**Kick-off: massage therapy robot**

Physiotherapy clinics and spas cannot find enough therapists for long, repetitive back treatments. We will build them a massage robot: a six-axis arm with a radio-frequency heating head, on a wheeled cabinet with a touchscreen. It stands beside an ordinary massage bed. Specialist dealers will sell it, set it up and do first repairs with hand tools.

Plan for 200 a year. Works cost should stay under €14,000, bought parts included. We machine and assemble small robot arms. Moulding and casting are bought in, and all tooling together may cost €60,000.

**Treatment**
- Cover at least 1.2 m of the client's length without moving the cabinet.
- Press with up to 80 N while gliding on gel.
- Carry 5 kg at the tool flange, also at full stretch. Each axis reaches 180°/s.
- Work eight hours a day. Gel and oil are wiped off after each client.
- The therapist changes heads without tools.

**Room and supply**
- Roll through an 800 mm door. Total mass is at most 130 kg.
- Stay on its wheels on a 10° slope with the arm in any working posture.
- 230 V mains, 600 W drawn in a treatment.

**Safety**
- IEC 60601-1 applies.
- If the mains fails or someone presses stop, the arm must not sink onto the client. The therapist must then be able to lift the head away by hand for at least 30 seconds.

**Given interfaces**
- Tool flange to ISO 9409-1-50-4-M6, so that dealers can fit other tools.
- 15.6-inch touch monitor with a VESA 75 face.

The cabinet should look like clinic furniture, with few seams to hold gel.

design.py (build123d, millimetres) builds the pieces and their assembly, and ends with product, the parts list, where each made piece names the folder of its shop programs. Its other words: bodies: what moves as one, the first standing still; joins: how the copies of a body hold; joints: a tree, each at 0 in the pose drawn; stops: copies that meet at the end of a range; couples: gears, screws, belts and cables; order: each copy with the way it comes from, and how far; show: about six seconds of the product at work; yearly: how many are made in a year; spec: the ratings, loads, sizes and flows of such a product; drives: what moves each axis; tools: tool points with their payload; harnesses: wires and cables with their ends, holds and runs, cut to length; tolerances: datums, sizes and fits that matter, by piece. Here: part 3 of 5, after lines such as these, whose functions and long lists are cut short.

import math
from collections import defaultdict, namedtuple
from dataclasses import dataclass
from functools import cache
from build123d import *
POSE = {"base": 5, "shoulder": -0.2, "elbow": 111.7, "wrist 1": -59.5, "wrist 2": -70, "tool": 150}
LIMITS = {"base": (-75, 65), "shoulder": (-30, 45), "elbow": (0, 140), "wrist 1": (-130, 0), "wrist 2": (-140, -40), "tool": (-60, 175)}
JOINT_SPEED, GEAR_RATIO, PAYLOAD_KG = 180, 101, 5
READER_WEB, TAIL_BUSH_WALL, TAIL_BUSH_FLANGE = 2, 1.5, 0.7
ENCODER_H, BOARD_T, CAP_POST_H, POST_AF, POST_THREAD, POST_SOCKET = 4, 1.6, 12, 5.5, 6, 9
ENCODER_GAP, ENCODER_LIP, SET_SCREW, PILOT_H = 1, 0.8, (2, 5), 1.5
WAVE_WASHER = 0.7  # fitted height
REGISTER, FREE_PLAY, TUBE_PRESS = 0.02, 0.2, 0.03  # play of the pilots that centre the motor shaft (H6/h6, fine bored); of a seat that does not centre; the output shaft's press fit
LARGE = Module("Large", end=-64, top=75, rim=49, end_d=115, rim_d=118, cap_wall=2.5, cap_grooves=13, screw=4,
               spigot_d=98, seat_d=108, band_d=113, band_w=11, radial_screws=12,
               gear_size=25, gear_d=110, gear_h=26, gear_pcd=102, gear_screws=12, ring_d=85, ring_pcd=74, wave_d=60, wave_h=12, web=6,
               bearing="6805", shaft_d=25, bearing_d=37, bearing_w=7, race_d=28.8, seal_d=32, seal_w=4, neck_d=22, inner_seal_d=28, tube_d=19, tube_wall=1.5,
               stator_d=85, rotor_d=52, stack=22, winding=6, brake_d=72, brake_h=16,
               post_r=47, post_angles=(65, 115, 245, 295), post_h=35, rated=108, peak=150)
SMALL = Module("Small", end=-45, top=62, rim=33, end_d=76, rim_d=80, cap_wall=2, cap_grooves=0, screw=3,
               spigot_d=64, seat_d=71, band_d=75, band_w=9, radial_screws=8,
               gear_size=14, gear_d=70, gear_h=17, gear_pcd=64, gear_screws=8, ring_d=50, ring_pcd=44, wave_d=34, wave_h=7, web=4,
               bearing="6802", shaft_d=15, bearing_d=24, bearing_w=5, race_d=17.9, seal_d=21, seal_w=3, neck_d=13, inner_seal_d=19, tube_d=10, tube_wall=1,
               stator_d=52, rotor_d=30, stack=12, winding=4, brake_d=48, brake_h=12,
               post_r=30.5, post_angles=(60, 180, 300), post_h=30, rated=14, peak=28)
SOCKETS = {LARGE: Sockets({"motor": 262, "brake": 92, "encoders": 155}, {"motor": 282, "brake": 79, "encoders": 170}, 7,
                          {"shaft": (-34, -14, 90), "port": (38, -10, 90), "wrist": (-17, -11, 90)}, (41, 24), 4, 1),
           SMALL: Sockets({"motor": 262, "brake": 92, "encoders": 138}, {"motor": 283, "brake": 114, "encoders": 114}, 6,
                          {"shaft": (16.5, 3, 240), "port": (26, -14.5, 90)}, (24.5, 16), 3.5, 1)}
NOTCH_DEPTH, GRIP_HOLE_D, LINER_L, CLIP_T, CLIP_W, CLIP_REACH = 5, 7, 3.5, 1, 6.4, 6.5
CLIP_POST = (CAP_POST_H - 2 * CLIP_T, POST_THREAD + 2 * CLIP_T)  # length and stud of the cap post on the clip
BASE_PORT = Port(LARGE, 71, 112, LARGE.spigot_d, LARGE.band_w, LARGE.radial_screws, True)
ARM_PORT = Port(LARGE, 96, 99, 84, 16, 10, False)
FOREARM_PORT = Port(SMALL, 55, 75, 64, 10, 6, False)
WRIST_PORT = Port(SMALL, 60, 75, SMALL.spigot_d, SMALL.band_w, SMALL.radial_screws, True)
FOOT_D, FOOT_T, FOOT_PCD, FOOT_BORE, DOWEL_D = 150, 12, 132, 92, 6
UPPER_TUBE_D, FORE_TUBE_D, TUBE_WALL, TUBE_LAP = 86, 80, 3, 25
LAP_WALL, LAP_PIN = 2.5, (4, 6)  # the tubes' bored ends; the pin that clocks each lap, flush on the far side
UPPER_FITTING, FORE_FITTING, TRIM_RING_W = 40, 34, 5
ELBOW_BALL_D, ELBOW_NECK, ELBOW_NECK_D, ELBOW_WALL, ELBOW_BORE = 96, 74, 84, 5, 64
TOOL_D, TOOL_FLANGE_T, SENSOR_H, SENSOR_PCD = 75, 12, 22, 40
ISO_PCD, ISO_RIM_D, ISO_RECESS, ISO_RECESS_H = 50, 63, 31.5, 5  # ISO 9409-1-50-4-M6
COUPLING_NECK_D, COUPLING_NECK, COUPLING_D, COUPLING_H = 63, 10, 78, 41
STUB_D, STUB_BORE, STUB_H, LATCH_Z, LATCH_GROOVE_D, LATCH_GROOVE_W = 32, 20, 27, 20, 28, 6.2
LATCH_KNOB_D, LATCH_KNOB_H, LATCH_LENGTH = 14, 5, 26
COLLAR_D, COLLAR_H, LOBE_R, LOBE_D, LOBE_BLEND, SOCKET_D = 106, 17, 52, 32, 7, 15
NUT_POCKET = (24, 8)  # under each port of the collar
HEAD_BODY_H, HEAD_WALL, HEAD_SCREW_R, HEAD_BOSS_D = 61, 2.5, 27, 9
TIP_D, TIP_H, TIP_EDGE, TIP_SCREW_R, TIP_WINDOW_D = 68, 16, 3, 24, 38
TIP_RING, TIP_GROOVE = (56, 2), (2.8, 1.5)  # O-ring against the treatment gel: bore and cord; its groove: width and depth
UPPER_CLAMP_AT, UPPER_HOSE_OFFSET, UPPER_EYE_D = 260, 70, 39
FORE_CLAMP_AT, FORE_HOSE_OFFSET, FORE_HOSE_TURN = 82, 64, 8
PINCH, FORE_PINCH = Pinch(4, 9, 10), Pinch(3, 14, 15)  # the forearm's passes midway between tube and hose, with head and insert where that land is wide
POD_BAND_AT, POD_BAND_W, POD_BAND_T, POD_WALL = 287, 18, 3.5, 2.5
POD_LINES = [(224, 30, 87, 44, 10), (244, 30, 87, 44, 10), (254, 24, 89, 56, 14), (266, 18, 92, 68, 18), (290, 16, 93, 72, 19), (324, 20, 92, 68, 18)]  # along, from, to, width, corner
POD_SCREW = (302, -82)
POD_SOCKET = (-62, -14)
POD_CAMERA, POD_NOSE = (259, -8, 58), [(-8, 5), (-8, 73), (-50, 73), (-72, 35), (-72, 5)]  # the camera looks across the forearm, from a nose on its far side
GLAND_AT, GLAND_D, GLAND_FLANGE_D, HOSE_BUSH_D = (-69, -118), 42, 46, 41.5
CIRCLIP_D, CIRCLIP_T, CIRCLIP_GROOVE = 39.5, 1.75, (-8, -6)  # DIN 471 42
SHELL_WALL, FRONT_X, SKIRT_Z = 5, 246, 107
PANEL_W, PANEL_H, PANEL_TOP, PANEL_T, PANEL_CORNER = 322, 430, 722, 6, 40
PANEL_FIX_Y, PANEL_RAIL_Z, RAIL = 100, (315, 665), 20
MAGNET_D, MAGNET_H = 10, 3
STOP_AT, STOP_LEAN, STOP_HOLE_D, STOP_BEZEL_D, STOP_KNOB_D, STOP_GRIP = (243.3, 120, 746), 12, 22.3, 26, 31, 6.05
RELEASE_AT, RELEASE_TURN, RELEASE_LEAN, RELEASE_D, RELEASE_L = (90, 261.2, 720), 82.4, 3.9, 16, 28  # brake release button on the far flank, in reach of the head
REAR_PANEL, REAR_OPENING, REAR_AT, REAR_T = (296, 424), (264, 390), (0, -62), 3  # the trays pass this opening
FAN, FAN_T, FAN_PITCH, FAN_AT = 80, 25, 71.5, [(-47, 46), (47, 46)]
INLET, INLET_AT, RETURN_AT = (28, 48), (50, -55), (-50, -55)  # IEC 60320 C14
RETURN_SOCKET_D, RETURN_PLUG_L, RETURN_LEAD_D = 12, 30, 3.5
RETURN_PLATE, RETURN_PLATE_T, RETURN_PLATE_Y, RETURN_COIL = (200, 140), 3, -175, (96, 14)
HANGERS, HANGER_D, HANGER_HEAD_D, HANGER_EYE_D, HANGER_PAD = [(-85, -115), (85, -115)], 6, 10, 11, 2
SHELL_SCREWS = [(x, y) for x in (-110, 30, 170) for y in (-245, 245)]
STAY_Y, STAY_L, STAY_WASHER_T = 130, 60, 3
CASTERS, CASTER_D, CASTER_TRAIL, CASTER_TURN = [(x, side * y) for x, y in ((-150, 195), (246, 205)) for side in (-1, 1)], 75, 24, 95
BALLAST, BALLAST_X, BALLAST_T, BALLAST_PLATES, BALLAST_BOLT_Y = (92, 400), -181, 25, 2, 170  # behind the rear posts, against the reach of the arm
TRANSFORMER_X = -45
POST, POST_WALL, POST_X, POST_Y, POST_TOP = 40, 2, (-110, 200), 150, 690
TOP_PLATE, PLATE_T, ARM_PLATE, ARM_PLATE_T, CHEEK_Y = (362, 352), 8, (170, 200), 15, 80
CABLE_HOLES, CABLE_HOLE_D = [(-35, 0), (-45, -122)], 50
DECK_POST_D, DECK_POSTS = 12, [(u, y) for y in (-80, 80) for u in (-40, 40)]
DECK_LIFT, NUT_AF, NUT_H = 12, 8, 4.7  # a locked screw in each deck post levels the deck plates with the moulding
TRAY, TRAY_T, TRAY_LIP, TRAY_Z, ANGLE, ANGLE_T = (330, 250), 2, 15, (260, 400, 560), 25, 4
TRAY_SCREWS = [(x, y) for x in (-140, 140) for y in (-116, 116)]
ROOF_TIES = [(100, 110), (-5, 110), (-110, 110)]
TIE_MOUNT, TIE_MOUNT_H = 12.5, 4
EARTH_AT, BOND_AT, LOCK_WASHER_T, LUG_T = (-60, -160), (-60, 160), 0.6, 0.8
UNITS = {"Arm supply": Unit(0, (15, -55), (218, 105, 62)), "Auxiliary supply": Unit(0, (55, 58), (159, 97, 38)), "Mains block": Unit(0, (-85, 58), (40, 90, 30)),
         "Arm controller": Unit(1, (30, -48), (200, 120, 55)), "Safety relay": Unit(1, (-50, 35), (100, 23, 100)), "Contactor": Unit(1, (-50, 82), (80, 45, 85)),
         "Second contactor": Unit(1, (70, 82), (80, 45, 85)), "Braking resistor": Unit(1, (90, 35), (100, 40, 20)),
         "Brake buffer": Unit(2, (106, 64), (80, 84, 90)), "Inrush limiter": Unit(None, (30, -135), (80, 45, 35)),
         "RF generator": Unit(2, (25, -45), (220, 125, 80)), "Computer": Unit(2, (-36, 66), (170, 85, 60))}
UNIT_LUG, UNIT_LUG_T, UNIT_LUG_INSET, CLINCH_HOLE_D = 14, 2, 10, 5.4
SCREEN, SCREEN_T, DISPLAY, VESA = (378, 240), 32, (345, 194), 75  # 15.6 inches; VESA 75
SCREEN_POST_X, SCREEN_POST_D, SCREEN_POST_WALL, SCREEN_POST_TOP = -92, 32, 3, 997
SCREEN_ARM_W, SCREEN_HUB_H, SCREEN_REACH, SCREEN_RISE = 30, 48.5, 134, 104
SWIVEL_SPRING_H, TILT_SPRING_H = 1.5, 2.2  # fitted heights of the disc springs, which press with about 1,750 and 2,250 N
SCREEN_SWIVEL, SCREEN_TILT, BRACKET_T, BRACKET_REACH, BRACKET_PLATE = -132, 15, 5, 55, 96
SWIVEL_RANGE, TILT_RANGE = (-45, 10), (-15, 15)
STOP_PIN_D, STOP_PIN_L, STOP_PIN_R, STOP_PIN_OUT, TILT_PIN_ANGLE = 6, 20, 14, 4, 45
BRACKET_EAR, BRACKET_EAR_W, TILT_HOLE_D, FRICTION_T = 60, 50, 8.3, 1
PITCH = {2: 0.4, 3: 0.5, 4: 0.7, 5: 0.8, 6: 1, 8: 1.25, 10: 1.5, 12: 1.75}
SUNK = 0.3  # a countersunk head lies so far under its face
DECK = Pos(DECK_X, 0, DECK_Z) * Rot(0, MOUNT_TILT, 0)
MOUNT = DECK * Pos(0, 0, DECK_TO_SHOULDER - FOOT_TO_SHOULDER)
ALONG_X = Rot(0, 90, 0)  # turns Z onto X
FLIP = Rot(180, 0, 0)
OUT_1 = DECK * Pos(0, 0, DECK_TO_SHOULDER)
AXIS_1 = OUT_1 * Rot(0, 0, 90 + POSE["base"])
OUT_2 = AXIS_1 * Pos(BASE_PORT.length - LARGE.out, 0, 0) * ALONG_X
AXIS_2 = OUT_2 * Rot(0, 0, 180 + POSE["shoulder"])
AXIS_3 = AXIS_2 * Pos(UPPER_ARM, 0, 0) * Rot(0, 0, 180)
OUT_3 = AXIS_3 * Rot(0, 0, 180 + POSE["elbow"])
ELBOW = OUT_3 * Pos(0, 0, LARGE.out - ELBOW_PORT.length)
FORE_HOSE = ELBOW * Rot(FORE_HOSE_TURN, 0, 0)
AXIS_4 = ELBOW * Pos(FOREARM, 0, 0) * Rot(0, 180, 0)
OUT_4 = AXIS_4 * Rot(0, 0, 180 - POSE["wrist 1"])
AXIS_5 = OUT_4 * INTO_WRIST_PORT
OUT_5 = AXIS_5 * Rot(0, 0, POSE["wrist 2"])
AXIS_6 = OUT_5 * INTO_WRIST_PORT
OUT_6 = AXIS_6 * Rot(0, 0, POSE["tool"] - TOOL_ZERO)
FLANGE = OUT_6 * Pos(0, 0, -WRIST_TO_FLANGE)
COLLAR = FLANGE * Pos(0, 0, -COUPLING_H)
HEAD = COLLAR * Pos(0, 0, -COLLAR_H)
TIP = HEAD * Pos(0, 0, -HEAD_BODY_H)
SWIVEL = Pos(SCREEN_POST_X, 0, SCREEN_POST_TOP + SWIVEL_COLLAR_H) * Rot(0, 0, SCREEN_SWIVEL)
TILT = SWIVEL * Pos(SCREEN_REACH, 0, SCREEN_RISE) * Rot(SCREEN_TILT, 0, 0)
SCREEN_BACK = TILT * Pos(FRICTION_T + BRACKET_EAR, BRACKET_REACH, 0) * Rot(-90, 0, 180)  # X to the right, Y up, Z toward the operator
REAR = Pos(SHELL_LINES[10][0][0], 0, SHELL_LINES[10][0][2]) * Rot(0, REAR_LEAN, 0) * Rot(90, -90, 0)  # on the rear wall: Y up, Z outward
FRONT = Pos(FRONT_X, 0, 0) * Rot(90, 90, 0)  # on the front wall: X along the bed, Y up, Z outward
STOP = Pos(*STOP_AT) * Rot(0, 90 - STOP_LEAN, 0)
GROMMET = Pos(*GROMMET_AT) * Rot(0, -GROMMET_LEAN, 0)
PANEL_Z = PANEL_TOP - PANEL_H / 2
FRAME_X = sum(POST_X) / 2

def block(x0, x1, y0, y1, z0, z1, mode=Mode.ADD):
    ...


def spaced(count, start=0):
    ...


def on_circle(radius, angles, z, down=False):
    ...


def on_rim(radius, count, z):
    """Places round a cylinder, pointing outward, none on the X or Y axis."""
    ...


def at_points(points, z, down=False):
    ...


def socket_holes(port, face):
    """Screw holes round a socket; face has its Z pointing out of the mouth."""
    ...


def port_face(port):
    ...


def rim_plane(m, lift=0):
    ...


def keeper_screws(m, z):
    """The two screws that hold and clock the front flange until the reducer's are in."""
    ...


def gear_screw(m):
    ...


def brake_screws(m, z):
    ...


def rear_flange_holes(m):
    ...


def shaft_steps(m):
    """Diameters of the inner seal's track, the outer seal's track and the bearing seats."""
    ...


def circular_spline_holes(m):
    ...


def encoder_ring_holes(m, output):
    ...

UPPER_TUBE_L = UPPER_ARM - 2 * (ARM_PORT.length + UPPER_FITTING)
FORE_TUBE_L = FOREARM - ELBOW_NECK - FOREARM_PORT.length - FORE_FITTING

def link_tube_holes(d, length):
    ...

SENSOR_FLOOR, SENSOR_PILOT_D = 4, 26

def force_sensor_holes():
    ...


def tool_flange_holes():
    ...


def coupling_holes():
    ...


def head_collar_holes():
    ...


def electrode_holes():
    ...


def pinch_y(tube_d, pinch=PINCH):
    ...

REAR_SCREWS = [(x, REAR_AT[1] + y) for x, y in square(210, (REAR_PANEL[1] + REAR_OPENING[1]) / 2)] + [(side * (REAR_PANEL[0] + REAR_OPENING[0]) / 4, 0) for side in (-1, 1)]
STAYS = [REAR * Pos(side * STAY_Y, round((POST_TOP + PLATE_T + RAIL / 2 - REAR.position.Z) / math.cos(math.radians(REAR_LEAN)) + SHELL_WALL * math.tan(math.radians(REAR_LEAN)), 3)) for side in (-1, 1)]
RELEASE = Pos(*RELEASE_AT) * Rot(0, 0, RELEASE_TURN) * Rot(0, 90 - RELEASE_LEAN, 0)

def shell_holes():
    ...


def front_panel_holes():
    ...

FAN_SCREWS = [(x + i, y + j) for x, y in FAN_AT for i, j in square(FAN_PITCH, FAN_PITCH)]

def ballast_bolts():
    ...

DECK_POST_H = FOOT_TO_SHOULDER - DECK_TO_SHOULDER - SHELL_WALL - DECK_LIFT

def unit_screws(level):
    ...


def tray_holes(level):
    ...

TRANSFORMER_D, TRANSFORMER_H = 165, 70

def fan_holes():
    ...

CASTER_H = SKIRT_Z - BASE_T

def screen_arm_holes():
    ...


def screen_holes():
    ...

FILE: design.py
@cache
def make_display():
    with BuildPart() as glass:
        block(-DISPLAY[0] / 2, DISPLAY[0] / 2, -DISPLAY[1] / 2, DISPLAY[1] / 2, SCREEN_T - 2, SCREEN_T)
    return glass.part


# ================================================================ pieces, their places, joins and order of assembly
WHITE, BLUE, FRAME_GREY = "#f3f2ee paint", "#9cc3dc plastic", "#d9dadb paint"
GREY_ANODISED, BLACK_ANODISED = "stainless steel", "blackened steel"
BAR, CASTING, STEEL = "aluminium 6061-T6", "aluminium A356", "mild steel S235"
PIECES, PLACES, BODIES = {}, defaultdict(list), defaultdict(list, frame=[])
JOINS, JOINTS, COUPLES, DRIVES, ORDER = [], [], [], [], []


def point(frame, x=0, y=0, z=0):
    return [round(v, 4) for v in (frame * Pos(x, y, z)).position]


def way(frame, x=0, y=0, z=0):
    return [round(v, 6) for v in ((frame * Pos(x, y, z)).position - frame.position).normalized()]


def thread(d, start, end, male=False, pitch=None):
    return {"male": male, "d": d, "pitch": pitch or PITCH[d], "from": start, "to": end}


def tapped(holes):
    return [thread(h.d, point(p, z=-h.head[1] if h.head else 0), point(p, z=-h.depth)) for h in holes if h.kind == "tap" for p in h.places]


def made(name, material, finish, **more):
    PIECES[name] = {"folder": name.lower().replace(" ", "_"), "material": material, "finish": finish, **more}
    return name


def bought(name, what, grams=None, finish=None, material=None, threads=None):
    PIECES[name] = {key: value for key, value in (("bought", what), ("grams", grams), ("finish", finish), ("material", material), ("threads", threads)) if value}
    return name


def copy(piece, body, place):
    PLACES[piece].append(place)
    BODIES[body].append(f"{piece}-{len(PLACES[piece])}")
    return BODIES[body][-1]


def copies(piece, body, frame, places):
    return [copy(piece, body, frame * place) for place in places]


def screws(standard, d, length, body, frame, places, lift=0):
    kind = {"ISO4762": "Cap screw", "ISO7380": "Button screw", "ISO10642": "Countersunk screw"}[standard]
    return copies(bought(f"{kind} M{d}x{length}", f"{standard} M{d}x{length}"), body, frame, [place * Pos(0, 0, lift) for place in places])


def join(how, one, *others):
    JOINS.extend([other, one, how] for other in others)


def put(what, source=None, travel=150):
    """A step of the order: what comes, and from which side."""
    return {"put": [what] if isinstance(what, str) else what, **({"from": source, "travel": travel} if source else {})}


def along_axis(names, travel=25):
    """One step for each copy, which comes in along its own Z."""
    return [put(name, way(PLACES[name.rpartition("-")[0]][int(name.rpartition("-")[2]) - 1], z=1), travel) for name in names]


def group(name, steps, source, travel=150):
    return [{"group": name, "steps": steps}, put("@" + name, source, travel)]


# Screws into metal in the arm, the casters' stems and the screen's pivots are set with thread lock; the caps' screws are not, as it cracks PC-ABS.
UP, DOWN, FORWARD, BACK = [0, 0, 1], [0, 0, -1], [1, 0, 0], [-1, 0, 0]
HERE = Pos()
DOWEL = bought("Dowel", f"ISO2338 {DOWEL_D}x12")
INSERT_M4, INSERT_M3, MAGNET = bought("Insert M4", "INSERT M4x5"), bought("Insert M3", "INSERT M3x4"), bought("Magnet", f"MAGNET {MAGNET_D}x{MAGNET_H}")

# ---------------------------------------------------------------- welded frame (MIG)
base_plate = copy(made("Base plate", STEEL, FRAME_GREY), "frame", Pos(0, 0, CASTER_H))
posts = copies(made("Post", STEEL, FRAME_GREY), "frame", HERE, [Pos(x, y, SKIRT_Z) for y in (-POST_Y, POST_Y) for x in POST_X])
top_plate = copy(made("Top plate", STEEL, FRAME_GREY), "frame", Pos(0, 0, POST_TOP))
cheeks = copies(made("Cheek", STEEL, FRAME_GREY), "frame", HERE, [Pos(0, y + PLATE_T / 2, POST_TOP + PLATE_T) * Rot(90, 0, 0) for y in (-CHEEK_Y, CHEEK_Y)])
arm_plate = copy(made("Arm plate", STEEL, FRAME_GREY), "frame", MOUNT * Pos(0, 0, -ARM_PLATE_T))
deck_posts = copies(made("Deck post", STEEL, FRAME_GREY), "frame", MOUNT, at_points(DECK_POSTS, 0))
screen_post = copy(made("Screen post", STEEL, FRAME_GREY), "frame", Pos(SCREEN_POST_X, 0, POST_TOP + PLATE_T))
panel_rails = [copy(made(name, STEEL, FRAME_GREY), "frame", Pos(POST_X[1] + (POST + RAIL) / 2, POST_Y, z) * Rot(90, 0, 0)) for name, z in zip(("Lower panel rail", "Upper panel rail"), PANEL_RAIL_Z)]
join("weld", base_plate, *posts)
stays = copies(made("Shell stay", STEEL, FRAME_GREY), "frame", HERE, [Pos(point(place, z=-SHELL_WALL)) for place in STAYS])
join("weld", top_plate, *posts, *cheeks, *stays, screen_post)
join("weld", arm_plate, *cheeks, *deck_posts)
for post in posts[1::2]:
    join("weld", post, *panel_rails)
ORDER += [put(base_plate), put(posts, UP)]
for side, pair in ((-1, posts[:2]), (1, posts[2:])):
    rails = copies(made("Tray rail", STEEL, FRAME_GREY), "frame", HERE, [Pos(FRAME_X, side * (POST_Y - POST / 2), z) * Rot(0, 0, 90 - 90 * side) * FLIP for z in TRAY_Z])
    for post in pair:
        join("weld", post, *rails)
    ORDER.append(put(rails, [0, -side, 0], 40))
foot_dowels = copies(DOWEL, "frame", MOUNT, on_circle(FOOT_PCD / 2, spaced(2), -7))
join("press", arm_plate, *foot_dowels)
EARTH_POINTS = at_points([EARTH_AT, BOND_AT], SKIRT_Z)
earth_washers = copies(bought("Earth lock washer", "serrated lock washer DIN 6798 A 5.3", None, "zinc steel", "spring steel"), "frame", HERE, EARTH_POINTS)  # bites through the coat, under the lug
earth_stud, bond_stud = screws("ISO7380", 5, 10, "frame", HERE, EARTH_POINTS, LOCK_WASHER_T + LUG_T)
ORDER += [put(panel_rails, FORWARD), put(top_plate, UP), put([*cheeks, *stays, screen_post], UP), put(arm_plate, way(MOUNT, z=1)), put(deck_posts, way(MOUNT, z=1)),
          put(foot_dowels, way(MOUNT, z=1)), put(earth_washers, UP, 20), put([earth_stud, bond_stud], UP, 20)]
edge_grommets = copies(bought("Edge grommet", f"open rubber grommet for a {CABLE_HOLE_D} mm hole", 8, "black rubber", "rubber"), "frame", HERE, at_points(CABLE_HOLES, POST_TOP + PLATE_T))
join("press", top_plate, *edge_grommets)
bus_grommet = copy(bought("Arm plate grommet", f"open rubber grommet for a {CABLE_HOLE_D} mm hole in {ARM_PLATE_T} mm plate", 10, "black rubber", "rubber"), "frame", MOUNT)
join("press", arm_plate, bus_grommet)
ORDER += [put(edge_grommets, UP, 15), *along_axis([bus_grommet])]
TIE_STEPS = {top_plate: ORDER, cheeks[0]: ORDER}  # the steps that take each carrier's tie mounts
Hold = namedtuple("Hold", "words")


def tie(carrier, frame, body="frame"):
    """A cable tie on a mount that is stuck to the carrier; the cable runs along the frame's X."""
    mount = copy(bought("Tie mount", f"self-adhesive cable tie mount {TIE_MOUNT} x {TIE_MOUNT}", 1, "white plastic", "PA6"), body, frame)
    join("glue", carrier, mount)
    TIE_STEPS[carrier] += along_axis([mount], 10)
    return Hold({"tie": mount, "at": point(frame, z=TIE_MOUNT_H + 3.5), "along": way(frame, x=1)})


roof_ties = [tie(top_plate, Pos(x, y, POST_TOP + PLATE_T)) for x, y in ROOF_TIES]
hose_tie = tie(cheeks[0], Pos(-25, -CHEEK_Y - PLATE_T / 2, POST_TOP + 90) * Rot(90, 0, 90))

# ---------------------------------------------------------------- casters, ballast and electrical units
CASTER = "swivel caster 75 mm with total lock, M12 stem, 80 kg"
bought("Caster", CASTER, 260, "#e8e6df plastic", "steel", [thread(12, [0, 0, CASTER_H], [0, 0, SKIRT_Z], True)])
bought("Caster wheel", CASTER, 120, "dark grey plastic", "TPU")
for k, (x, y) in enumerate(CASTERS, 1):
    stem = Pos(x, y, 0) * Rot(0, 0, math.copysign(CASTER_TURN if x < 0 else 180 - CASTER_TURN, y))
    axle = stem * Pos(CASTER_TRAIL, 0, CASTER_D / 2) * Rot(90, 0, 0)
    caster = [copy("Caster", "frame", stem), copy("Caster wheel", f"caster wheel {k}", axle)]
    JOINTS.append({"name": f"caster {k}", "type": "hinge", "on": "frame", "moves": f"caster wheel {k}", "at": point(axle), "axis": way(axle, z=1), "holds_by": caster})
    ORDER.append(put(caster, DOWN, 30))

ballast = copies(made("Ballast plate", STEEL, FRAME_GREY), "frame", HERE, [Pos(0, 0, SKIRT_Z + k * BALLAST_T) for k in range(BALLAST_PLATES)])
TRANSFORMER = Pos(TRANSFORMER_X, 0, SKIRT_Z)
transformer = copy(bought("Isolating transformer", "toroidal medical isolating transformer 230 V / 230 V 1000 VA with thermal fuse, potted centre", 7800, "black plastic"), "frame", TRANSFORMER)
ORDER += [*along_axis(ballast, 60), put(screws("ISO4762", 8, 60, "frame", HERE, at_points(ballast_bolts(), SKIRT_Z + BALLAST_PLATES * BALLAST_T)), UP, 80),
          put(transformer, FORWARD, 350), put(screws("ISO4762", 8, 80, "frame", TRANSFORMER, [Pos(0, 0, TRANSFORMER_H)]), UP, 100)]

UNIT_KINDS = {"Arm supply": ("enclosed power supply 230 V to 48 V 12.5 A 600 W", 1500, "aluminium"),
              "Auxiliary supply": ("enclosed power supply 230 V to 24 V 6.5 A 150 W, five outputs fused 3 A", 700, "aluminium"),
              "Mains block": ("pluggable mains distribution block 250 V 16 A, L N PE, five ways", 150, "grey plastic"),
              "Arm controller": ("six-axis robot controller 48 V 20 A with CAN, Ethernet, stop input, brake chopper and brake release, motor rail fused T 10 A, control rail T 2 A, logic backed from the control rail by a 48-to-24 V converter", 1600, "dark grey paint"),
              "Safety relay": ("two-channel safety relay 24 V with monitored reset and four safety contacts", 220, "yellow plastic"),
              "Contactor": ("safety contactor, two DC poles 48 V 25 A, coil 24 V with suppressor", 450, "grey plastic"),
              "Braking resistor": ("aluminium-cased braking resistor 10 ohm 100 W with thermal switch", 200, "aluminium"),
              "Brake buffer": ("capacitor buffer module 48 V 2 A, 5 kJ, with decoupled input and fused output", 650, "grey plastic"),
              "Inrush limiter": ("transformer inrush limiter 230 V 16 A, 15 A peak, with bypass relay and thermal fuse", 150, "grey plastic"),
              "RF generator": ("RF therapy generator 230 V, 470 kHz 200 W, with contact and temperature monitor", 4200, "grey paint"),
              "Computer": ("fanless embedded computer 24 V 45 W", 1300, "black paint")}
UNIT_AT = {name: Pos(*u.at, SKIRT_Z) if u.tray is None else Pos(FRAME_X + u.at[0], u.at[1], TRAY_Z[u.tray] + TRAY_T) for name, u in UNITS.items()}
UNIT_PIECE = {name: "Contactor" if name == "Second contactor" else name for name in UNITS}
UNIT_COPY = {name: copy(bought(piece, *UNIT_KINDS[piece]), "frame", UNIT_AT[name]) for name, piece in UNIT_PIECE.items()}
ORDER += [put(UNIT_COPY["Inrush limiter"], UP, 50), put(screws("ISO7380", 4, 8, "frame", HERE, at_points(unit_screws(None), SKIRT_Z + UNIT_LUG_T)), UP, 50)]
TRAYS = ("Supply tray", "Control tray", "Therapy tray")
for level, z in enumerate(TRAY_Z):
    shelf = Pos(FRAME_X, 0, z)
    tray = copy(made(TRAYS[level], "galvanised steel DX51D", "zinc steel"), "frame", shelf)
    units = [UNIT_COPY[name] for name, u in UNITS.items() if u.tray == level]
    fixings = screws("ISO7380", 4, 8, "frame", shelf, tray_holes(level)[0].places, UNIT_LUG_T)
    nuts = copies(bought("Clinch nut", "CLINCH M4"), "frame", shelf, [place * Pos(0, 0, -TRAY_T) * FLIP for place in tray_holes(level)[0].places])
    join("press", tray, *nuts)
    TIE_STEPS[tray] = [put(tray), put(nuts, DOWN, 10), put(units, UP), put(fixings, UP)]
    ORDER += [*group(TRAYS[level], TIE_STEPS[tray], BACK, 400), put(screws("ISO7380", 4, 8, "frame", shelf, at_points(TRAY_SCREWS, TRAY_T)), UP, 20)]

# ---------------------------------------------------------------- shell
shell = copy(made("Shell", "PA6 V0", WHITE), "frame", HERE)
shell_inserts = copies(INSERT_M4, "frame", HERE, shell_holes()[0].places)
GLAND = DECK * Pos(*GLAND_AT, 0)
hose_bush = copy(made("Hose bush", "ABS", "#f3f2ee plastic"), "frame", GLAND)
circlip = copy(bought("Circlip", f"circlip DIN 471 {GLAND_D} x {CIRCLIP_T}", None, "blackened steel", "spring steel"), "frame", GLAND * Pos(0, 0, CIRCLIP_GROOVE[1]) * FLIP)
PIECES["Circlip"]["flexible"] = True
grommet = copy(bought("Screen cable grommet", "split cable grommet 20 mm for a 5 mm cable", 4, "black rubber", "rubber"), "frame", GROMMET)
STOP_BUTTON = "emergency stop button 22 mm, twist release, two NC contacts 24 V 3 A"
stop = [copy(bought("Emergency stop switch", STOP_BUTTON, 45, "chrome", threads=[thread(22, [0, 0, 0], [0, 0, -16], True, 1)]), "frame", STOP),
        copy(bought("Emergency stop button", STOP_BUTTON, 10, "#a3141f plastic"), "stop button", STOP)]
JOINTS.append({"name": "stop", "type": "slide", "on": "frame", "moves": "stop button", "at": point(STOP), "axis": way(STOP, z=-1), "range": [0, 4], "holds_by": stop})
join("press", shell, *shell_inserts, grommet)
join("snap", hose_bush, circlip)
stop_nut = copy(bought("Stop button nut", "panel nut M22 x 1", 6, "chrome", "brass", [thread(22, [0, 0, 0], [0, 0, 3], pitch=1)]), "frame", STOP * Pos(0, 0, -STOP_GRIP) * FLIP)
release = copy(bought("Brake release button", "hold-to-run push button 16 mm, two NO contacts 48 V 2 A", 15, "stainless steel", threads=[thread(RELEASE_D, [0, 0, 0], [0, 0, -RELEASE_L], True, 1)]), "frame", RELEASE)
release_nut = copy(bought("Release button nut", "panel nut M16 x 1", 3, "chrome", "brass", [thread(RELEASE_D, [0, 0, 0], [0, 0, 3], pitch=1)]), "frame", RELEASE * Pos(0, 0, -SHELL_WALL) * FLIP)
ORDER += group("shell", [put(shell), *along_axis([*shell_inserts, hose_bush, circlip]), put(stop, way(STOP, z=1), 60), *along_axis([stop_nut, release, release_nut], 45)], UP, 950)
ORDER += along_axis(copies(bought("Stay washer", "thick washer DIN 7349 M6", None, "zinc steel", "steel"), "frame", HERE, STAYS) + screws("ISO7380", 6, 16, "frame", HERE, STAYS, STAY_WASHER_T))
ORDER += [put(screws("ISO7380", 4, 16, "frame", HERE, at_points(SHELL_SCREWS, CASTER_H, down=True)), DOWN, 25)]
levellers = screws("ISO10642", 5, 25, "frame", MOUNT, at_points(DECK_POSTS, DECK_POST_H + DECK_LIFT))
ORDER += [put(copies(bought("Lock nut", "ISO4032 M5"), "frame", MOUNT, at_points(DECK_POSTS, DECK_POST_H)), way(MOUNT, z=1), 30), put(levellers, way(MOUNT, z=1), 40)]

# ---------------------------------------------------------------- joint modules
JOINT_GRAMS = {LARGE: dict(flexspline=680, spline=490, wave=140, stator=520, rotor=190, brake=280, disc=30, reader=40, ring=24),
               SMALL: dict(flexspline=240, spline=130, wave=35, stator=105, rotor=40, brake=90, disc=10, reader=15, ring=15)}
MOTORS = {LARGE: "frameless servo motor 85 x 22, 48 V 450 W, 1.45 N m, 4 N m peak", SMALL: "frameless servo motor 52 x 12, 48 V 95 W, 0.3 N m, 0.9 N m peak"}
BRAKES = {LARGE: "spring-applied brake 2 N m, 48 V 8 W", SMALL: "spring-applied brake 0.4 N m, 48 V 4 W"}
Fitted = namedtuple("Fitted", "module frame body housing flange stator brake reader board grip clip last_post steps")


TOLERANCES = {}


def joint_fits(m, housing):
    """The close sizes of a joint: bearing seats, seal tracks, the pilots that centre the motor shaft, and the output shaft's press fit."""
    def fit(d, z, size, **more):
        return {"at": [0, 0, z], "d": round(d, 2), "size": size, **more}

    neck, nose, seat = shaft_steps(m)
    front, rear = m.shoulder - m.bearing_w / 2, m.rear_0 + m.bearing_w / 2
    fits = {housing: [fit(m.stator_d - 2, m.shoulder + 1, "H6"), fit(m.stator_d, m.stack_1, "H6")],
            f"{m.name} motor shaft": [fit(seat, front, "h5", ra=0.4), fit(seat, rear, "h5", ra=0.4), fit(neck, m.pilot - 1, "h6", ra=0.4), fit(nose, m.hub_0 + 1, "h6", ra=0.4)],
            f"{m.name} front flange": [fit(m.stator_d - 2 - REGISTER, m.shoulder + 1, "h6"), fit(m.ring_d - REGISTER, m.gear_1 - 0.5, "h6")],
            f"{m.name} rear flange": [fit(m.stator_d - REGISTER, m.ledge - 1, "h6"), fit(m.bearing_d + REGISTER, rear, "H6")],
            f"{m.name} output flange": [fit(m.tube_d - TUBE_PRESS, m.tube_0 + 3, "JS7")],
            f"{m.name} output shaft": [fit(m.tube_d, m.tube_0 + 3, "js5")]}
    return {piece: {"features": features} for piece, features in fits.items()}

def fit_joint(name, housing_piece, port, frame, out, case, output, case_moves):
    """Places one joint module: its housing on body case, its output flange on body output."""
    m, rotor, up, down = port.module, name + " rotor", way(frame, z=1), way(frame, z=-1)
    size, grams = m.name, JOINT_GRAMS[m]
    gear = f"strain wave reducer size {m.gear_size}, ratio 100, hat type with crossed roller bearing"

    housing = copy(made(housing_piece, CASTING, WHITE), case, frame)
    stator = copy(bought(f"{size} motor stator", MOTORS[m], grams["stator"], "copper"), case, frame)
    front = copy(made(f"{size} front flange", BAR, "aluminium"), case, frame)
    rear = copy(made(f"{size} rear flange", BAR, "aluminium"), case, frame)
    seal = copy(bought(f"{size} shaft seal", f"rotary shaft seal {m.nose_d}x{m.seal_d}x{m.seal_w} NBR", 3, "black rubber", "rubber NBR"), case, frame)
    inner_seal = copy(bought(f"{size} inner seal", f"rotary shaft seal {m.neck_d}x{m.inner_seal_d}x{m.seal_w} NBR", 2, "black rubber", "rubber NBR"), output, out)
    washer = copy(bought(f"{size} wave washer", f"wave spring washer for bearing {m.bearing}, free height 1.5", None, "steel", "spring steel"), case, frame * Pos(0, 0, m.shoulder - m.bearing_w - WAVE_WASHER))
    seats = [Pos(0, 0, m.shoulder - m.bearing_w), Pos(0, 0, m.rear_0)]
    outer = copies(bought(f"Bearing {m.bearing} outer ring", f"BEARING {m.bearing}"), case, frame, seats)
    inner = copies(bought(f"Bearing {m.bearing} inner ring", f"BEARING {m.bearing}"), rotor, frame, seats)
    shaft = copy(made(f"{size} motor shaft", "alloy steel 42CrMo4", "steel"), rotor, frame)
    magnets = copy(bought(f"{size} motor rotor", MOTORS[m], grams["rotor"], "blackened steel"), rotor, frame)
    flexspline = copy(bought(f"{size} flexspline", gear, grams["flexspline"], "steel", "steel"), case, frame)
    spline = copy(bought(f"{size} circular spline", gear, grams["spline"], "steel", "steel", tapped(circular_spline_holes(m))), output, out)
    wave = copy(bought(f"{size} wave generator", gear, grams["wave"], "steel", "steel"), rotor, frame)
    brake = copy(bought(f"{size} brake", BRAKES[m], grams["brake"], "blackened steel"), case, frame)
    friction = copy(bought(f"{size} brake disc", BRAKES[m], grams["disc"], "steel"), rotor, frame)
    reader = copy(bought(f"{size} encoder", f"dual magnetic absolute encoder reader {m.brake_d} mm, 19 bit, SPI, 3.3 V", grams["reader"], "aluminium"), case, frame)
    motor_ring = copy(bought(f"{size} motor encoder ring", f"magnetic encoder ring on a steel hub, bore {m.neck_d}", grams["ring"], "blackened steel", "steel", tapped(encoder_ring_holes(m, False))), rotor, frame)
    output_ring = copy(bought(f"{size} output encoder ring", f"magnetic encoder ring on a steel hub, bore {m.tube_d}", grams["ring"] + 3, "blackened steel", "steel", tapped(encoder_ring_holes(m, True))), output, frame)
    set_screws = [copy(bought("Set screw", "ISO4026 M{}x{}".format(*SET_SCREW)), body, frame * Rot(0, 0, 180) * Pos(d / 2 + SET_SCREW[1], 0, z - ENCODER_H / 2) * ALONG_X)
                  for body, d, z in ((rotor, m.neck_d - REGISTER, m.shaft_1), (output, m.tube_d, m.tube_1))]
    flange = copy(made(f"{size} output flange", "aluminium 7075-T6", "aluminium"), output, out)
    tube = copy(made(f"{size} output shaft", "stainless steel 304", "stainless steel"), output, out)
    tail_bush = copy(made(f"{size} tail bush", "acetal (POM)", "white plastic"), case, frame * Pos(0, 0, m.reader_1))
    spacers = copies(spacer(m.post_h, m.post_stud), case, frame, on_circle(m.post_r, m.post_angles, m.rear_1))
    on_board = frame * Pos(0, 0, m.board + BOARD_T)
    board = copy(made(f"{size} drive board", "FR4", "green plastic"), case, on_board * FLIP)
    liner = copy(bought(f"{size} cable liner", f"smooth snap bushing for a {m.tube_d} mm hole", 1, "black plastic", "PA6"), case, on_board)
    grip = copy(bought(f"{size} bus grip", f"strain relief grommet {GRIP_HOLE_D} mm for a {SOCKETS[m].bundle_d} mm cable", 1, "black rubber", "silicone"), case, on_board * Pos(*SOCKETS[m].grip_at))
    post_places = on_circle(m.post_r, m.post_angles, 0)
    clip_place = on_board * post_places.pop(SOCKETS[m].clip_post)
    clip = copy(bought(f"{size} bus clip", f"P-clip M3 for a {SOCKETS[m].bundle_d} mm cable", 0.3, "black plastic", "PA6"), case, clip_place)
    cap_posts = [*copies(spacer(CAP_POST_H), case, on_board, post_places), copy(spacer(*CLIP_POST), case, clip_place * Pos(0, 0, 2 * CLIP_T))]

    TOLERANCES.update(joint_fits(m, housing_piece))
    # The reducer is packed with its grease, and its faces against the front flange and the output flange get anaerobic flange sealant
    join("glue", housing, stator)
    join("glue", shaft, magnets, wave)  # retaining compound; two flats carry the wave generator's torque
    join("press", flange, tube, inner_seal)
    join("press", shaft, *inner)
    join("press", front, seal)
    join("press", board, liner, grip)
    join("glue", rear, outer[1])  # a sliding fit with retaining compound; the front bearing floats on the wave washer
    steps = [put(housing), put(stator, up),
             *group(name + " front flange", [put(front), put(seal, down, 20), put(washer, up, 20)], down),
             put(screws("ISO10642", 3, 10, case, frame, keeper_screws(m, m.gear_1), -SUNK), down),
             *group(rotor, [put(shaft), put(magnets, up), put([inner[0], outer[0]], down), put([inner[1], outer[1]], up)], up),
             put(rear, up), put(screws("ISO4762", m.screw, 4 * m.screw, case, frame, rear_flange_holes(m)[0].places), up),
             put([flexspline, spline, wave], down),
             put(screws("ISO4762", m.screw, gear_screw(m), case, frame, on_circle(m.gear_pcd / 2, spaced(m.gear_screws), m.gear_0, down=True)), down),
             put([brake, friction], up), put(motor_ring, up), *along_axis(set_screws[:1], 8), put(reader, up),
             put(screws("ISO4762", 3, 5 * round((m.reader_1 - m.rear_1) / 5 + 1), case, frame, brake_screws(m, m.reader_1 - READER_WEB)), up),
             *group(name + " output", [put(flange), put(inner_seal, up, 20), put(tube, up, 20)], down),
             put(screws("ISO4762", m.screw, m.web + 6, output, out, on_circle(m.ring_pcd / 2, spaced(m.gear_screws), m.ring_face - m.web, down=True)), down, 30),
             put(tail_bush, up), put(output_ring, up), *along_axis(set_screws[1:], 8), put(spacers, up), put(board, up), put([liner, grip, clip], up, 10), put(cap_posts, up)]

    axis = up if case_moves or name != "wrist 1" else down
    JOINTS.append({"name": name, "type": "hinge", "on": output if case_moves else case, "moves": case if case_moves else output, "at": point(frame, z=m.gear_0), "axis": axis,
                   "range": [limit - POSE[name] for limit in LIMITS[name]]})
    JOINTS.append({"name": rotor, "type": "hinge", "on": case, "moves": rotor, "at": point(frame), "axis": axis})
    COUPLES.append({"follows": rotor, "drive": name, "ratio": -GEAR_RATIO if case_moves else GEAR_RATIO, "between": [wave, flexspline if case_moves else spline], "unit": True})
    DRIVES.append({"joint": name, "by": [stator, magnets], "rated": m.rated, "peak": m.peak, "speed": JOINT_SPEED, "brake": True})
    return Fitted(m, frame, case, housing, flange, stator, brake, reader, board, grip, clip, cap_posts[-1], steps)


def spacer(length, stud=POST_THREAD):
    return bought(f"Spacer M3x{length}", f"hexagon spacer M3 x {length}, male-female, stud {stud} mm", round(length / 5), "zinc steel", "steel",
                  [thread(3, [0, 0, 0], [0, 0, -stud], True), thread(3, [0, 0, length], [0, 0, max(length - POST_SOCKET, 2)])])


def wear_ring(m, body, out):
    return copy(made(f"{m.name} wear ring", "acetal (POM)", "dark grey plastic"), body, out * Pos(0, 0, m.out))


def close_socket(m, body, out, holder):
    """The steps that screw a socket to the output spigot in it and stretch the band over the screws."""
    ring_of_screws = screws("ISO10642", m.screw, 2 * m.screw + 4, body, out, on_rim(m.seat_d / 2 - SUNK, m.radial_screws, m.out - m.band_w / 2))
    name, colour = ("Base band", "#26272a") if body == "frame" else (f"{m.name} band", "#868d94")
    band = copy(made(name, "rubber EPDM", colour + " rubber", folder=f"{m.name.lower()}_band"), body, out)
    join("press", holder, band)  # it holds by its own stretch
    return [*along_axis(ring_of_screws, 14), {"put": [band], "in_place": "opened"}]  # a closed ring: it waits on the link, and is then pulled over the screws


def port_screws(port, body, frame, holder):
    """The steps that screw a link's tube into its port and stretch a band over the screws."""
    holes, d = socket_holes(port, port_face(port)), port.module.screw
    band = copy(made(f"{port.module.name} port band", "rubber EPDM", "#868d94 rubber"), body, frame * port_face(port))
    join("press", holder, band)  # it holds by its own stretch
    return [*along_axis(screws("ISO10642", d, 2 * d + 4, body, frame, holes.places, -SUNK), 16), {"put": [band], "in_place": "opened"}]


j1 = fit_joint("base", "Base joint housing", BASE_PORT, AXIS_1, OUT_1, "shoulder", "frame", True)
j2 = fit_joint("shoulder", "Arm joint housing", ARM_PORT, AXIS_2, OUT_2, "upper arm", "shoulder", True)
j3 = fit_joint("elbow", "Arm joint housing", ARM_PORT, AXIS_3, OUT_3, "upper arm", "forearm", False)
j4 = fit_joint("wrist 1", "Forearm joint housing", FOREARM_PORT, AXIS_4, OUT_4, "forearm", "first wrist link", False)
j5 = fit_joint("wrist 2", "Wrist joint housing", WRIST_PORT, AXIS_5, OUT_5, "first wrist link", "second wrist link", False)
j6 = fit_joint("tool", "Wrist joint housing", WRIST_PORT, AXIS_6, OUT_6, "second wrist link", "head", False)
MODULES = dict(zip(POSE, (j1, j2, j3, j4, j5, j6)))

# ---------------------------------------------------------------- links
foot = copy(made("Arm foot", BAR, WHITE), "frame", MOUNT)
upper_fittings = [copy(made("Upper arm fitting", BAR, WHITE), "upper arm", frame * port_face(ARM_PORT)) for frame in (AXIS_2, AXIS_3)]
upper_tube = copy(made("Upper arm tube", BAR, WHITE), "upper arm", AXIS_2 * port_face(ARM_PORT) * Pos(0, 0, UPPER_FITTING))
elbow = copy(made("Elbow", CASTING, WHITE), "forearm", ELBOW)
fore_tube = copy(made("Forearm tube", BAR, WHITE), "forearm", ELBOW * Pos(ELBOW_NECK, 0, 0) * ALONG_X)
fore_fitting = copy(made("Forearm fitting", BAR, WHITE), "forearm", AXIS_4 * port_face(FOREARM_PORT))
trim_ring = copy(made("Forearm seal ring", "foam", "#55595e rubber"), "forearm", AXIS_4 * port_face(FOREARM_PORT))
join("glue", upper_tube, *upper_fittings)  # structural epoxy over the 25 mm laps
join("glue", fore_tube, elbow, fore_fitting)


def pin_laps(tube, body, d, length, *spigots):
    """The steps that pin a tube's two laps while their epoxy is wet; the pins set the link's axes parallel."""
    pins = copies(bought("Lap pin", "spring pin ISO 8752 {}x{}".format(*LAP_PIN), 0.4, WHITE, "stainless steel"), body, PLACES[tube.rpartition("-")[0]][0], link_tube_holes(d, length)[0].places)
    for pin, spigot in zip(pins, spigots):
        join("press", pin, tube, spigot)
    return along_axis(pins, 10)


def fit_collar(piece, body, frame, tube, tube_d, pinch=PINCH):
    """The steps that slide a slit collar onto a link's tube and pinch it."""
    collar = copy(made(piece, "PA12", WHITE), body, frame)
    y = pinch_y(tube_d, pinch)
    insert = copy(INSERT_M4, body, frame * Pos(0, y, pinch.insert))
    join("press", collar, insert)
    join("clamp", tube, collar)
    return [*group(piece, [put(collar), *along_axis([insert])], way(frame, x=1), 300), *along_axis(screws("ISO4762", 4, pinch.head + pinch.insert + 1, body, frame, [Pos(0, y, -pinch.head) * FLIP]), 45)]


UPPER_CLAMP, FORE_CLAMP = AXIS_2 * Pos(UPPER_CLAMP_AT, 0, 0), FORE_HOSE * Pos(FORE_CLAMP_AT, 0, 0)
upper_pins = pin_laps(upper_tube, "upper arm", UPPER_TUBE_D, UPPER_TUBE_L, *upper_fittings)
fore_pins = pin_laps(fore_tube, "forearm", FORE_TUBE_D, FORE_TUBE_L, elbow, fore_fitting)
upper_link = [put(upper_fittings[0]), put(upper_tube, way(AXIS_2, x=1)), upper_pins[0], *fit_collar("Upper hose clamp", "upper arm", UPPER_CLAMP, upper_tube, UPPER_TUBE_D),
              put(upper_fittings[1], way(AXIS_2, x=1)), upper_pins[1]]
fore_link = [put(elbow), put(fore_tube, way(ELBOW, x=1)), fore_pins[0], put(fore_fitting, way(ELBOW, x=1)), fore_pins[1], *fit_collar("Forearm hose clamp", "forearm", FORE_CLAMP, fore_tube, FORE_TUBE_D, FORE_PINCH),
             *fit_collar("Housing band", "forearm", FORE_HOSE * Pos(POD_BAND_AT, 0, 0), fore_tube, FORE_TUBE_D), put(trim_ring, way(ELBOW, x=1))]

# ---------------------------------------------------------------- force sensor, flange and coupling
SENSOR = FLANGE * Pos(0, 0, TOOL_FLANGE_T)
sensor = copy(bought("Force sensor", "six-axis force sensor 75 mm, 200 N, 0.1 N resolution, 48 V, CAN, tool side six M4 on a 50 mm circle", 230, "aluminium", "aluminium", tapped(force_sensor_holes())), "head", SENSOR)
sensor_mount = copy(made("Sensor mount", BAR, "aluminium"), "head", SENSOR * Pos(0, 0, SENSOR_H))
tool_flange = copy(made("Tool flange", BAR, "aluminium"), "head", FLANGE)
coupling = copy(made("Head coupling", BAR, GREY_ANODISED), "head", FLANGE)
flange_dowel = copy(DOWEL, "head", FLANGE * Pos(ISO_PCD / 2, 0, -5))
join("press", tool_flange, flange_dowel)
TOLERANCES["Tool flange"] = {"features": [{"at": [0, 0, TOOL_FLANGE_T / 2], "d": ISO_RIM_D, "size": "h7"}, {"at": [0, 0, ISO_RECESS_H / 2], "d": ISO_RECESS, "size": "H7"}]}  # tools centre on either
TO_WRIST, TO_TIP = way(FLANGE, z=1), way(FLANGE, z=-1)
tool_end = [put(sensor), put(sensor_mount, TO_WRIST), put(screws("ISO4762", 4, 10, "head", SENSOR, on_circle(SENSOR_PCD / 2, spaced(6), SENSOR_H + SENSOR_FLOOR)), TO_WRIST),
            put(tool_flange, TO_TIP), put(screws("ISO4762", 4, 12, "head", FLANGE, tool_flange_holes()[0].places, -6) + [flange_dowel], TO_TIP),
            put(coupling, TO_TIP), put(screws("ISO4762", 6, 25, "head", FLANGE, coupling_holes()[0].places, 16 - COUPLING_H), TO_TIP)]

# ---------------------------------------------------------------- the arm, from its foot outward
arm = [*j1.steps,
       put(wear_ring(LARGE, "shoulder", OUT_2), way(OUT_2, z=1)), *group("shoulder joint", j2.steps, way(OUT_2, z=1)), *close_socket(LARGE, "shoulder", OUT_2, j1.housing),
       *group("upper link", upper_link, way(AXIS_2, x=1)), *port_screws(ARM_PORT, "upper arm", AXIS_2, j2.housing),
       *group("elbow joint", j3.steps, way(AXIS_2, x=1)), *port_screws(ARM_PORT, "upper arm", AXIS_3, j3.housing),
       put(wear_ring(LARGE, "forearm", OUT_3), way(OUT_3, z=-1)), *group("fore link", fore_link, way(OUT_3, z=-1)), *close_socket(LARGE, "forearm", OUT_3, elbow),
       *group("wrist 1 joint", j4.steps, way(ELBOW, x=1)), *port_screws(FOREARM_PORT, "forearm", AXIS_4, j4.housing)]
for name, steps, out, body, holder in (("wrist 2 joint", j5.steps, OUT_4, j5.body, j5.housing), ("tool joint", j6.steps, OUT_5, j6.body, j6.housing), ("tool end", tool_end, OUT_6, "head", sensor_mount)):
    arm += [put(wear_ring(SMALL, body, out), way(out, z=-1), 40), *group(name, steps, way(out, z=-1), 60), *close_socket(SMALL, body, out, holder)]
for joint in MODULES.values():
    m, up = joint.module, way(joint.frame, z=1)
    cap = copy(made(f"{m.name} cap", "PC-ABS", BLUE), joint.body, joint.frame)
    plugs = copies(made("Screw plug", "rubber EPDM", "#9db4c4 rubber"), joint.body, joint.frame, on_circle(m.post_r, m.post_angles, m.top))
    join("press", cap, *plugs)
    arm += [put(copy(made(f"{m.name} cap gasket", "foam", "#9db4c4 rubber"), joint.body, joint.frame * rim_plane(m).location), up, 50),
            put(cap, up, 50),
            put(screws("ISO4762", 3, 8, joint.body, joint.frame, on_circle(m.post_r, m.post_angles, m.cap_seat + m.cap_wall)), up, 25), put(plugs, up, 15)]
# The bare foot is bolted down first, while a straight driver reaches its bolts; the finished arm is then set into its socket
ORDER += [put(foot, way(MOUNT, z=1)), put(screws("ISO4762", 8, 25, "frame", MOUNT, on_circle(FOOT_PCD / 2, spaced(4, 45), FOOT_T)), way(MOUNT, z=1)),
          put(wear_ring(LARGE, "frame", OUT_1), way(OUT_1, z=1)), *group("arm", arm, way(MOUNT, z=1)), *close_socket(LARGE, "frame", OUT_1, foot)]

# ---------------------------------------------------------------- forearm housing and head
POD_END = FORE_HOSE * Pos(POD_LINES[-1][0], 0, 0)
POD_PLUG, CAMERA = POD_END * Pos(0, *POD_SOCKET) * ALONG_X, FORE_HOSE * Pos(POD_CAMERA) * Rot(-90, 0, 0)
SOCKET = bought("Therapy socket", "push-pull panel socket M15 x 1, 5 poles, 500 V 5 A", 18, "chrome", "brass", [thread(SOCKET_D, [0, 0, 0], [0, 0, -COLLAR_H], True, 1)])
SOCKET_NUT = bought("Socket nut", "panel nut M15 x 1", 3, "chrome", "brass", [thread(SOCKET_D, [0, 0, 0], [0, 0, 3], pitch=1)])
pod = [copy(made(name, "PA12", WHITE), "forearm", FORE_HOSE) for name in ("Socket housing half", "Camera housing half")]
pod_socket, pod_nut = copy(SOCKET, "forearm", POD_PLUG), copy(SOCKET_NUT, "forearm", POD_PLUG * Pos(0, 0, -POD_WALL) * FLIP)
camera = copy(bought("Depth camera", "colour and depth camera module 640 x 400, USB 5 V 2 W", 25, "black plastic"), "forearm", CAMERA)
pod_insert = copy(INSERT_M4, "forearm", FORE_HOSE * Pos(*POD_SCREW, 0) * FLIP)
join("press", pod[1], pod_insert)
join("glue", pod[1], camera)
join("clamp", "Housing band-1", *pod)
ORDER += [*group("socket half", [put(pod[0]), *along_axis([pod_socket, pod_nut], 18)], way(FORE_HOSE, z=-1), 60),
          *group("camera half", [put(pod[1]), *along_axis([camera, pod_insert])], way(FORE_HOSE, z=1), 45),
          *along_axis(screws("ISO4762", 4, 16, "forearm", FORE_HOSE, [Pos(*POD_SCREW, -11) * FLIP]), 50)]

head_body = copy(made("Head body", "PA12", WHITE), "head", HEAD)
head_collar = copy(made("Head collar", BAR, GREY_ANODISED), "head", COLLAR)
electrode = copy(made("Electrode", BAR, BLACK_ANODISED), "head", TIP)
head_inserts = copies(INSERT_M3, "head", HEAD, on_circle(HEAD_SCREW_R, spaced(4, 45), 0))
SPARE_PORT, HEAD_PLUG = (COLLAR * place for place in on_circle(LOBE_R, spaced(2, 90), 0))
head_socket, head_nut = copy(SOCKET, "head", HEAD_PLUG), copy(SOCKET_NUT, "head", HEAD_PLUG * Pos(0, 0, NUT_POCKET[1] - COLLAR_H) * FLIP)
tip_ring = copy(bought("Electrode O-ring", "ORING {}x{}".format(*TIP_RING)), "head", TIP * Pos(0, 0, TIP_RING[1] / 2 - TIP_GROOVE[1]))
head_dowel = copy(DOWEL, "head", COLLAR * Pos(ISO_PCD / 2, 0, -7))
thermistor = copy(bought("Thermistor", "NTC thermistor probe 10k, 4 x 12", 1, "black plastic"), "head", TIP * electrode_holes()[1].places[0])
stopper = copy(made("Port stopper", BAR, GREY_ANODISED), "head", SPARE_PORT)
lead_plugs = [copy(bought("Lead plug", "push-pull plug with boot, 5 poles", 35, "#b9b9b9 plastic"), "forearm", POD_PLUG), copy(bought("Head plug", "short push-pull plug with boot, 5 poles", 25, "#b9b9b9 plastic"), "head", HEAD_PLUG)]
bought("Thumb screw", "knurled thumb screw M6, stainless", 11, "stainless steel", "stainless steel", [thread(6, [0, 0, 0], [0, 0, -LATCH_LENGTH], True)])
thumb_screws = copies("Thumb screw", "head", COLLAR, [Rot(0, 0, a) * Pos(LATCH_GROOVE_D / 2 + LATCH_LENGTH, 0, LATCH_Z) * ALONG_X for a in spaced(2)])
join("press", head_body, *head_inserts)
join("press", head_collar, head_dowel)
join("glue", head_collar, stopper)
join("glue", electrode, thermistor)
for socket, plug in zip((pod_socket, head_socket), lead_plugs):
    join("press", socket, plug)  # the plug latches, and lets go when its sleeve is pulled
head = [put(head_body), put(head_inserts, TO_WRIST), *group("tip", [put(electrode), put(tip_ring, TO_WRIST, 10)], TO_TIP), put(thermistor, TO_WRIST),
        put(screws("ISO4762", 3, 10, "head", TIP, on_circle(TIP_SCREW_R, spaced(4), HEAD_WALL + 1.5)) + screws("ISO7380", 3, 6, "head", TIP, electrode_holes()[0].places[-1:], LUG_T), TO_WRIST),
        *group("head collar", [put(head_collar), put([head_socket, stopper, head_dowel], TO_WRIST), put(head_nut, TO_TIP)], TO_WRIST),
        put(screws("ISO4762", 3, 12, "head", COLLAR, head_collar_holes()[0].places, -9), TO_WRIST)]
ORDER += [*group("therapy head", head, TO_TIP, 60), *along_axis(thumb_screws, 30), *along_axis(lead_plugs, 12)]

# ---------------------------------------------------------------- screen on its swivel
swivel_collar = copy(made("Swivel collar", "free-cutting steel 11SMnPb30", "blackened steel"), "frame", SWIVEL)
screen_arm = copy(made("Screen arm", BAR, WHITE), "screen arm", SWIVEL * Rot(90, 0, 0))
HUB_TOP = SWIVEL * Pos(0, 0, SCREEN_HUB_H)
swivel_stack = [copy(bought("Swivel spring washer", "disc spring 28 x 12.2 x 1.25, free height 2.1", None, "steel", "spring steel"), "frame", HUB_TOP),
                copy(bought("Swivel screw", "shoulder screw ISO 7379 12 x 50", 65, "stainless steel", "steel", [thread(10, [0, 0, 0], [0, 0, -16], True)]), "frame", SWIVEL)]
bracket = copy(made("Screen bracket", STEEL, WHITE), "screen", SCREEN_BACK)
TOUCHSCREEN = "15.6 inch touch monitor, USB-C 15 W, VESA 75"
screen = [copy(bought("Touchscreen", TOUCHSCREEN, 1700, "#f3f2ee plastic", "ABS", tapped(screen_holes())), "screen", SCREEN_BACK), copy(bought("Touchscreen display", TOUCHSCREEN, 300, "#8fbfea plastic"), "screen", SCREEN_BACK)]
ARM_TIP = SWIVEL * Rot(90, 0, 0) * screen_arm_holes()[2].places[0]
tilt_washers = [copy(made("Friction plate", "acetal (POM)", "black plastic"), "screen arm", ARM_TIP),
                copy(bought("Tilt spring washer", "two nested disc springs 20 x 8.2 x 1, free height 2.55", None, "steel", "spring steel"), "screen arm", ARM_TIP * Pos(0, 0, FRICTION_T + BRACKET_T))]
tilt_screw = screws("ISO4762", 8, 20, "screen arm", ARM_TIP, [HERE], FRICTION_T + BRACKET_T + TILT_SPRING_H)
join("glue", screen_post, swivel_collar)  # retaining compound
JOINTS += [{"name": "screen swivel", "type": "hinge", "on": "frame", "moves": "screen arm", "at": point(SWIVEL), "axis": UP, "range": SWIVEL_RANGE, "holds_by": [swivel_stack[0], screen_arm]},
           {"name": "screen tilt", "type": "hinge", "on": "screen arm", "moves": "screen", "at": point(TILT), "axis": way(TILT, x=1), "range": TILT_RANGE, "holds_by": [tilt_washers[0], bracket]}]
stop_pins = copies(bought("Stop pin", f"hardened dowel pin DIN 6325 {STOP_PIN_D} m6 x {STOP_PIN_L}", 4.4, "steel", "hardened steel"), "screen arm", SWIVEL * Rot(90, 0, 0), [h.places[0] * Pos(0, 0, -h.depth) for h in screen_arm_holes()[1::2]])
join("press", screen_arm, *stop_pins)
STOPS = [{"joint": joint, "at": at, "between": pair} for joint, ends, pair in (("screen swivel", SWIVEL_RANGE, [stop_pins[0], swivel_collar]), ("screen tilt", TILT_RANGE, [bracket, stop_pins[1]])) for at in ends]
ORDER += [put(swivel_collar, UP, 40), *group("screen arm", [put(screen_arm), *along_axis(stop_pins)], UP, 60), *along_axis([*swivel_stack, tilt_washers[0]], 70),
          *group("touchscreen", [put(screen), put(bracket, way(SCREEN_BACK, z=-1)), put(screws("ISO7380", 4, 12, "screen", SCREEN_BACK, screen_holes()[0].places, BRACKET_T), way(SCREEN_BACK, z=-1))], way(TILT, x=1), 60),
          *along_axis([tilt_washers[1], *tilt_screw, grommet])]
TIE_STEPS[screen[0]] = ORDER
screen_tie = tie(screen[0], SCREEN_BACK * Pos(-130, 0, 0) * Rot(180, 0, 90), "screen")

# ---------------------------------------------------------------- panels
for turn, pair in ((0, levellers[2:]), (180, levellers[1::-1])):
    frame = DECK * Pos(0, 0, -SHELL_WALL) * Rot(0, 0, turn)
    plate, magnets = copy(made("Deck plate", "ABS V0", "#f3f2ee plastic"), "frame", frame), copies(MAGNET, "frame", frame, at_points(DECK_POSTS[2:], 0))
    join("glue", plate, *magnets)
    for leveller, magnet in zip(pair, magnets):
        join("magnet", leveller, magnet)
    ORDER += [{"group": plate + " with magnets", "steps": [put(plate), put(magnets, way(frame, z=-1), 10)]},
              {"put": [f"@{plate} with magnets"], "path": [[7 * v for v in way(frame, z=1)], [90 * v for v in way(frame, y=1)]]}]

PANEL = FRONT * Pos(0, PANEL_Z, -PANEL_T)
front_panel = copy(made("Front panel", "ABS V0", "#f3f2ee plastic"), "frame", PANEL)
magnets = copies(MAGNET, "frame", PANEL, [place * FLIP for place in front_panel_holes()[1].places])
join("glue", front_panel, *magnets)
join("magnet", panel_rails[1], *magnets)
ORDER += [*group("front panel", [put(front_panel), put(magnets, BACK, 10)], FORWARD, 40), put(screws("ISO7380", 4, 12, "frame", PANEL, [place * FLIP for place in front_panel_holes()[0].places], PANEL_T), FORWARD, 20)]

OUTWARD, INWARD = way(REAR, z=1), way(REAR, z=-1)
rear_panel = copy(made("Rear panel", "ABS V0", "#f3f2ee plastic"), "frame", REAR)
fans = copies(bought("Fan", "filter fan 80 x 25, 24 V 2 W", 90, "black plastic", threads=tapped(fan_holes())), "frame", REAR, at_points(FAN_AT, 0))
inlet = copy(bought("Mains inlet", "snap-in IEC C14 inlet with two-pole switch, two T 6.3 A fuses and medical filter, 250 V", 90, "black plastic"), "frame", REAR * Pos(*INLET_AT, REAR_T))
RETURN, HUNG_PLATE = REAR * Pos(*RETURN_AT, REAR_T), REAR * Pos(0, RETURN_PLATE_Y, REAR_T + HANGER_PAD)
return_socket = copy(bought("Return socket", "push-pull panel socket M12 x 1, 2 poles, 500 V 5 A", 12, "chrome", "brass", [thread(RETURN_SOCKET_D, [0, 0, 0], [0, 0, -COLLAR_H], True, 1)]), "frame", RETURN)
return_nut = copy(bought("Return socket nut", "panel nut M12 x 1", 2, "chrome", "brass", [thread(RETURN_SOCKET_D, [0, 0, 0], [0, 0, 3], pitch=1)]), "frame", RETURN * Pos(0, 0, -REAR_T) * FLIP)
return_plug = copy(bought("Return plug", "push-pull plug with boot, 2 poles", 12, "#b9b9b9 plastic"), "frame", RETURN)
return_plate = copy(bought("Return plate", "split neutral electrode 200 x 140 with a 2.5 m lead", 220, "dark grey plastic"), "frame", HUNG_PLATE)
hangers = copies(bought("Plate hanger", "self-adhesive hanging stud", 2, "white plastic", "ABS"), "frame", REAR, at_points(HANGERS, REAR_T))
join("press", return_socket, return_plug)  # it latches
join("glue", rear_panel, *hangers)
for hanger in hangers:
    join("rests", hanger, return_plate)
join("press", rear_panel, inlet)  # it snaps in by its own catches
ORDER += [*group("rear panel", [put(rear_panel), put(fans, INWARD), put([inlet, return_socket, *screws("ISO7380", 4, 12, "frame", REAR, at_points(FAN_SCREWS, REAR_T))], OUTWARD),
                               put(return_nut, INWARD)], OUTWARD, 80),
          put(screws("ISO7380", 4, 8, "frame", REAR, at_points(REAR_SCREWS, REAR_T)), OUTWARD, 20), put(hangers, OUTWARD, 20),
          {"put": [return_plate], "path": [[(HANGER_EYE_D - HANGER_D) / 2 * v for v in way(REAR, y=1)], [20 * v for v in OUTWARD]]}, put(return_plug, OUTWARD, 20)]
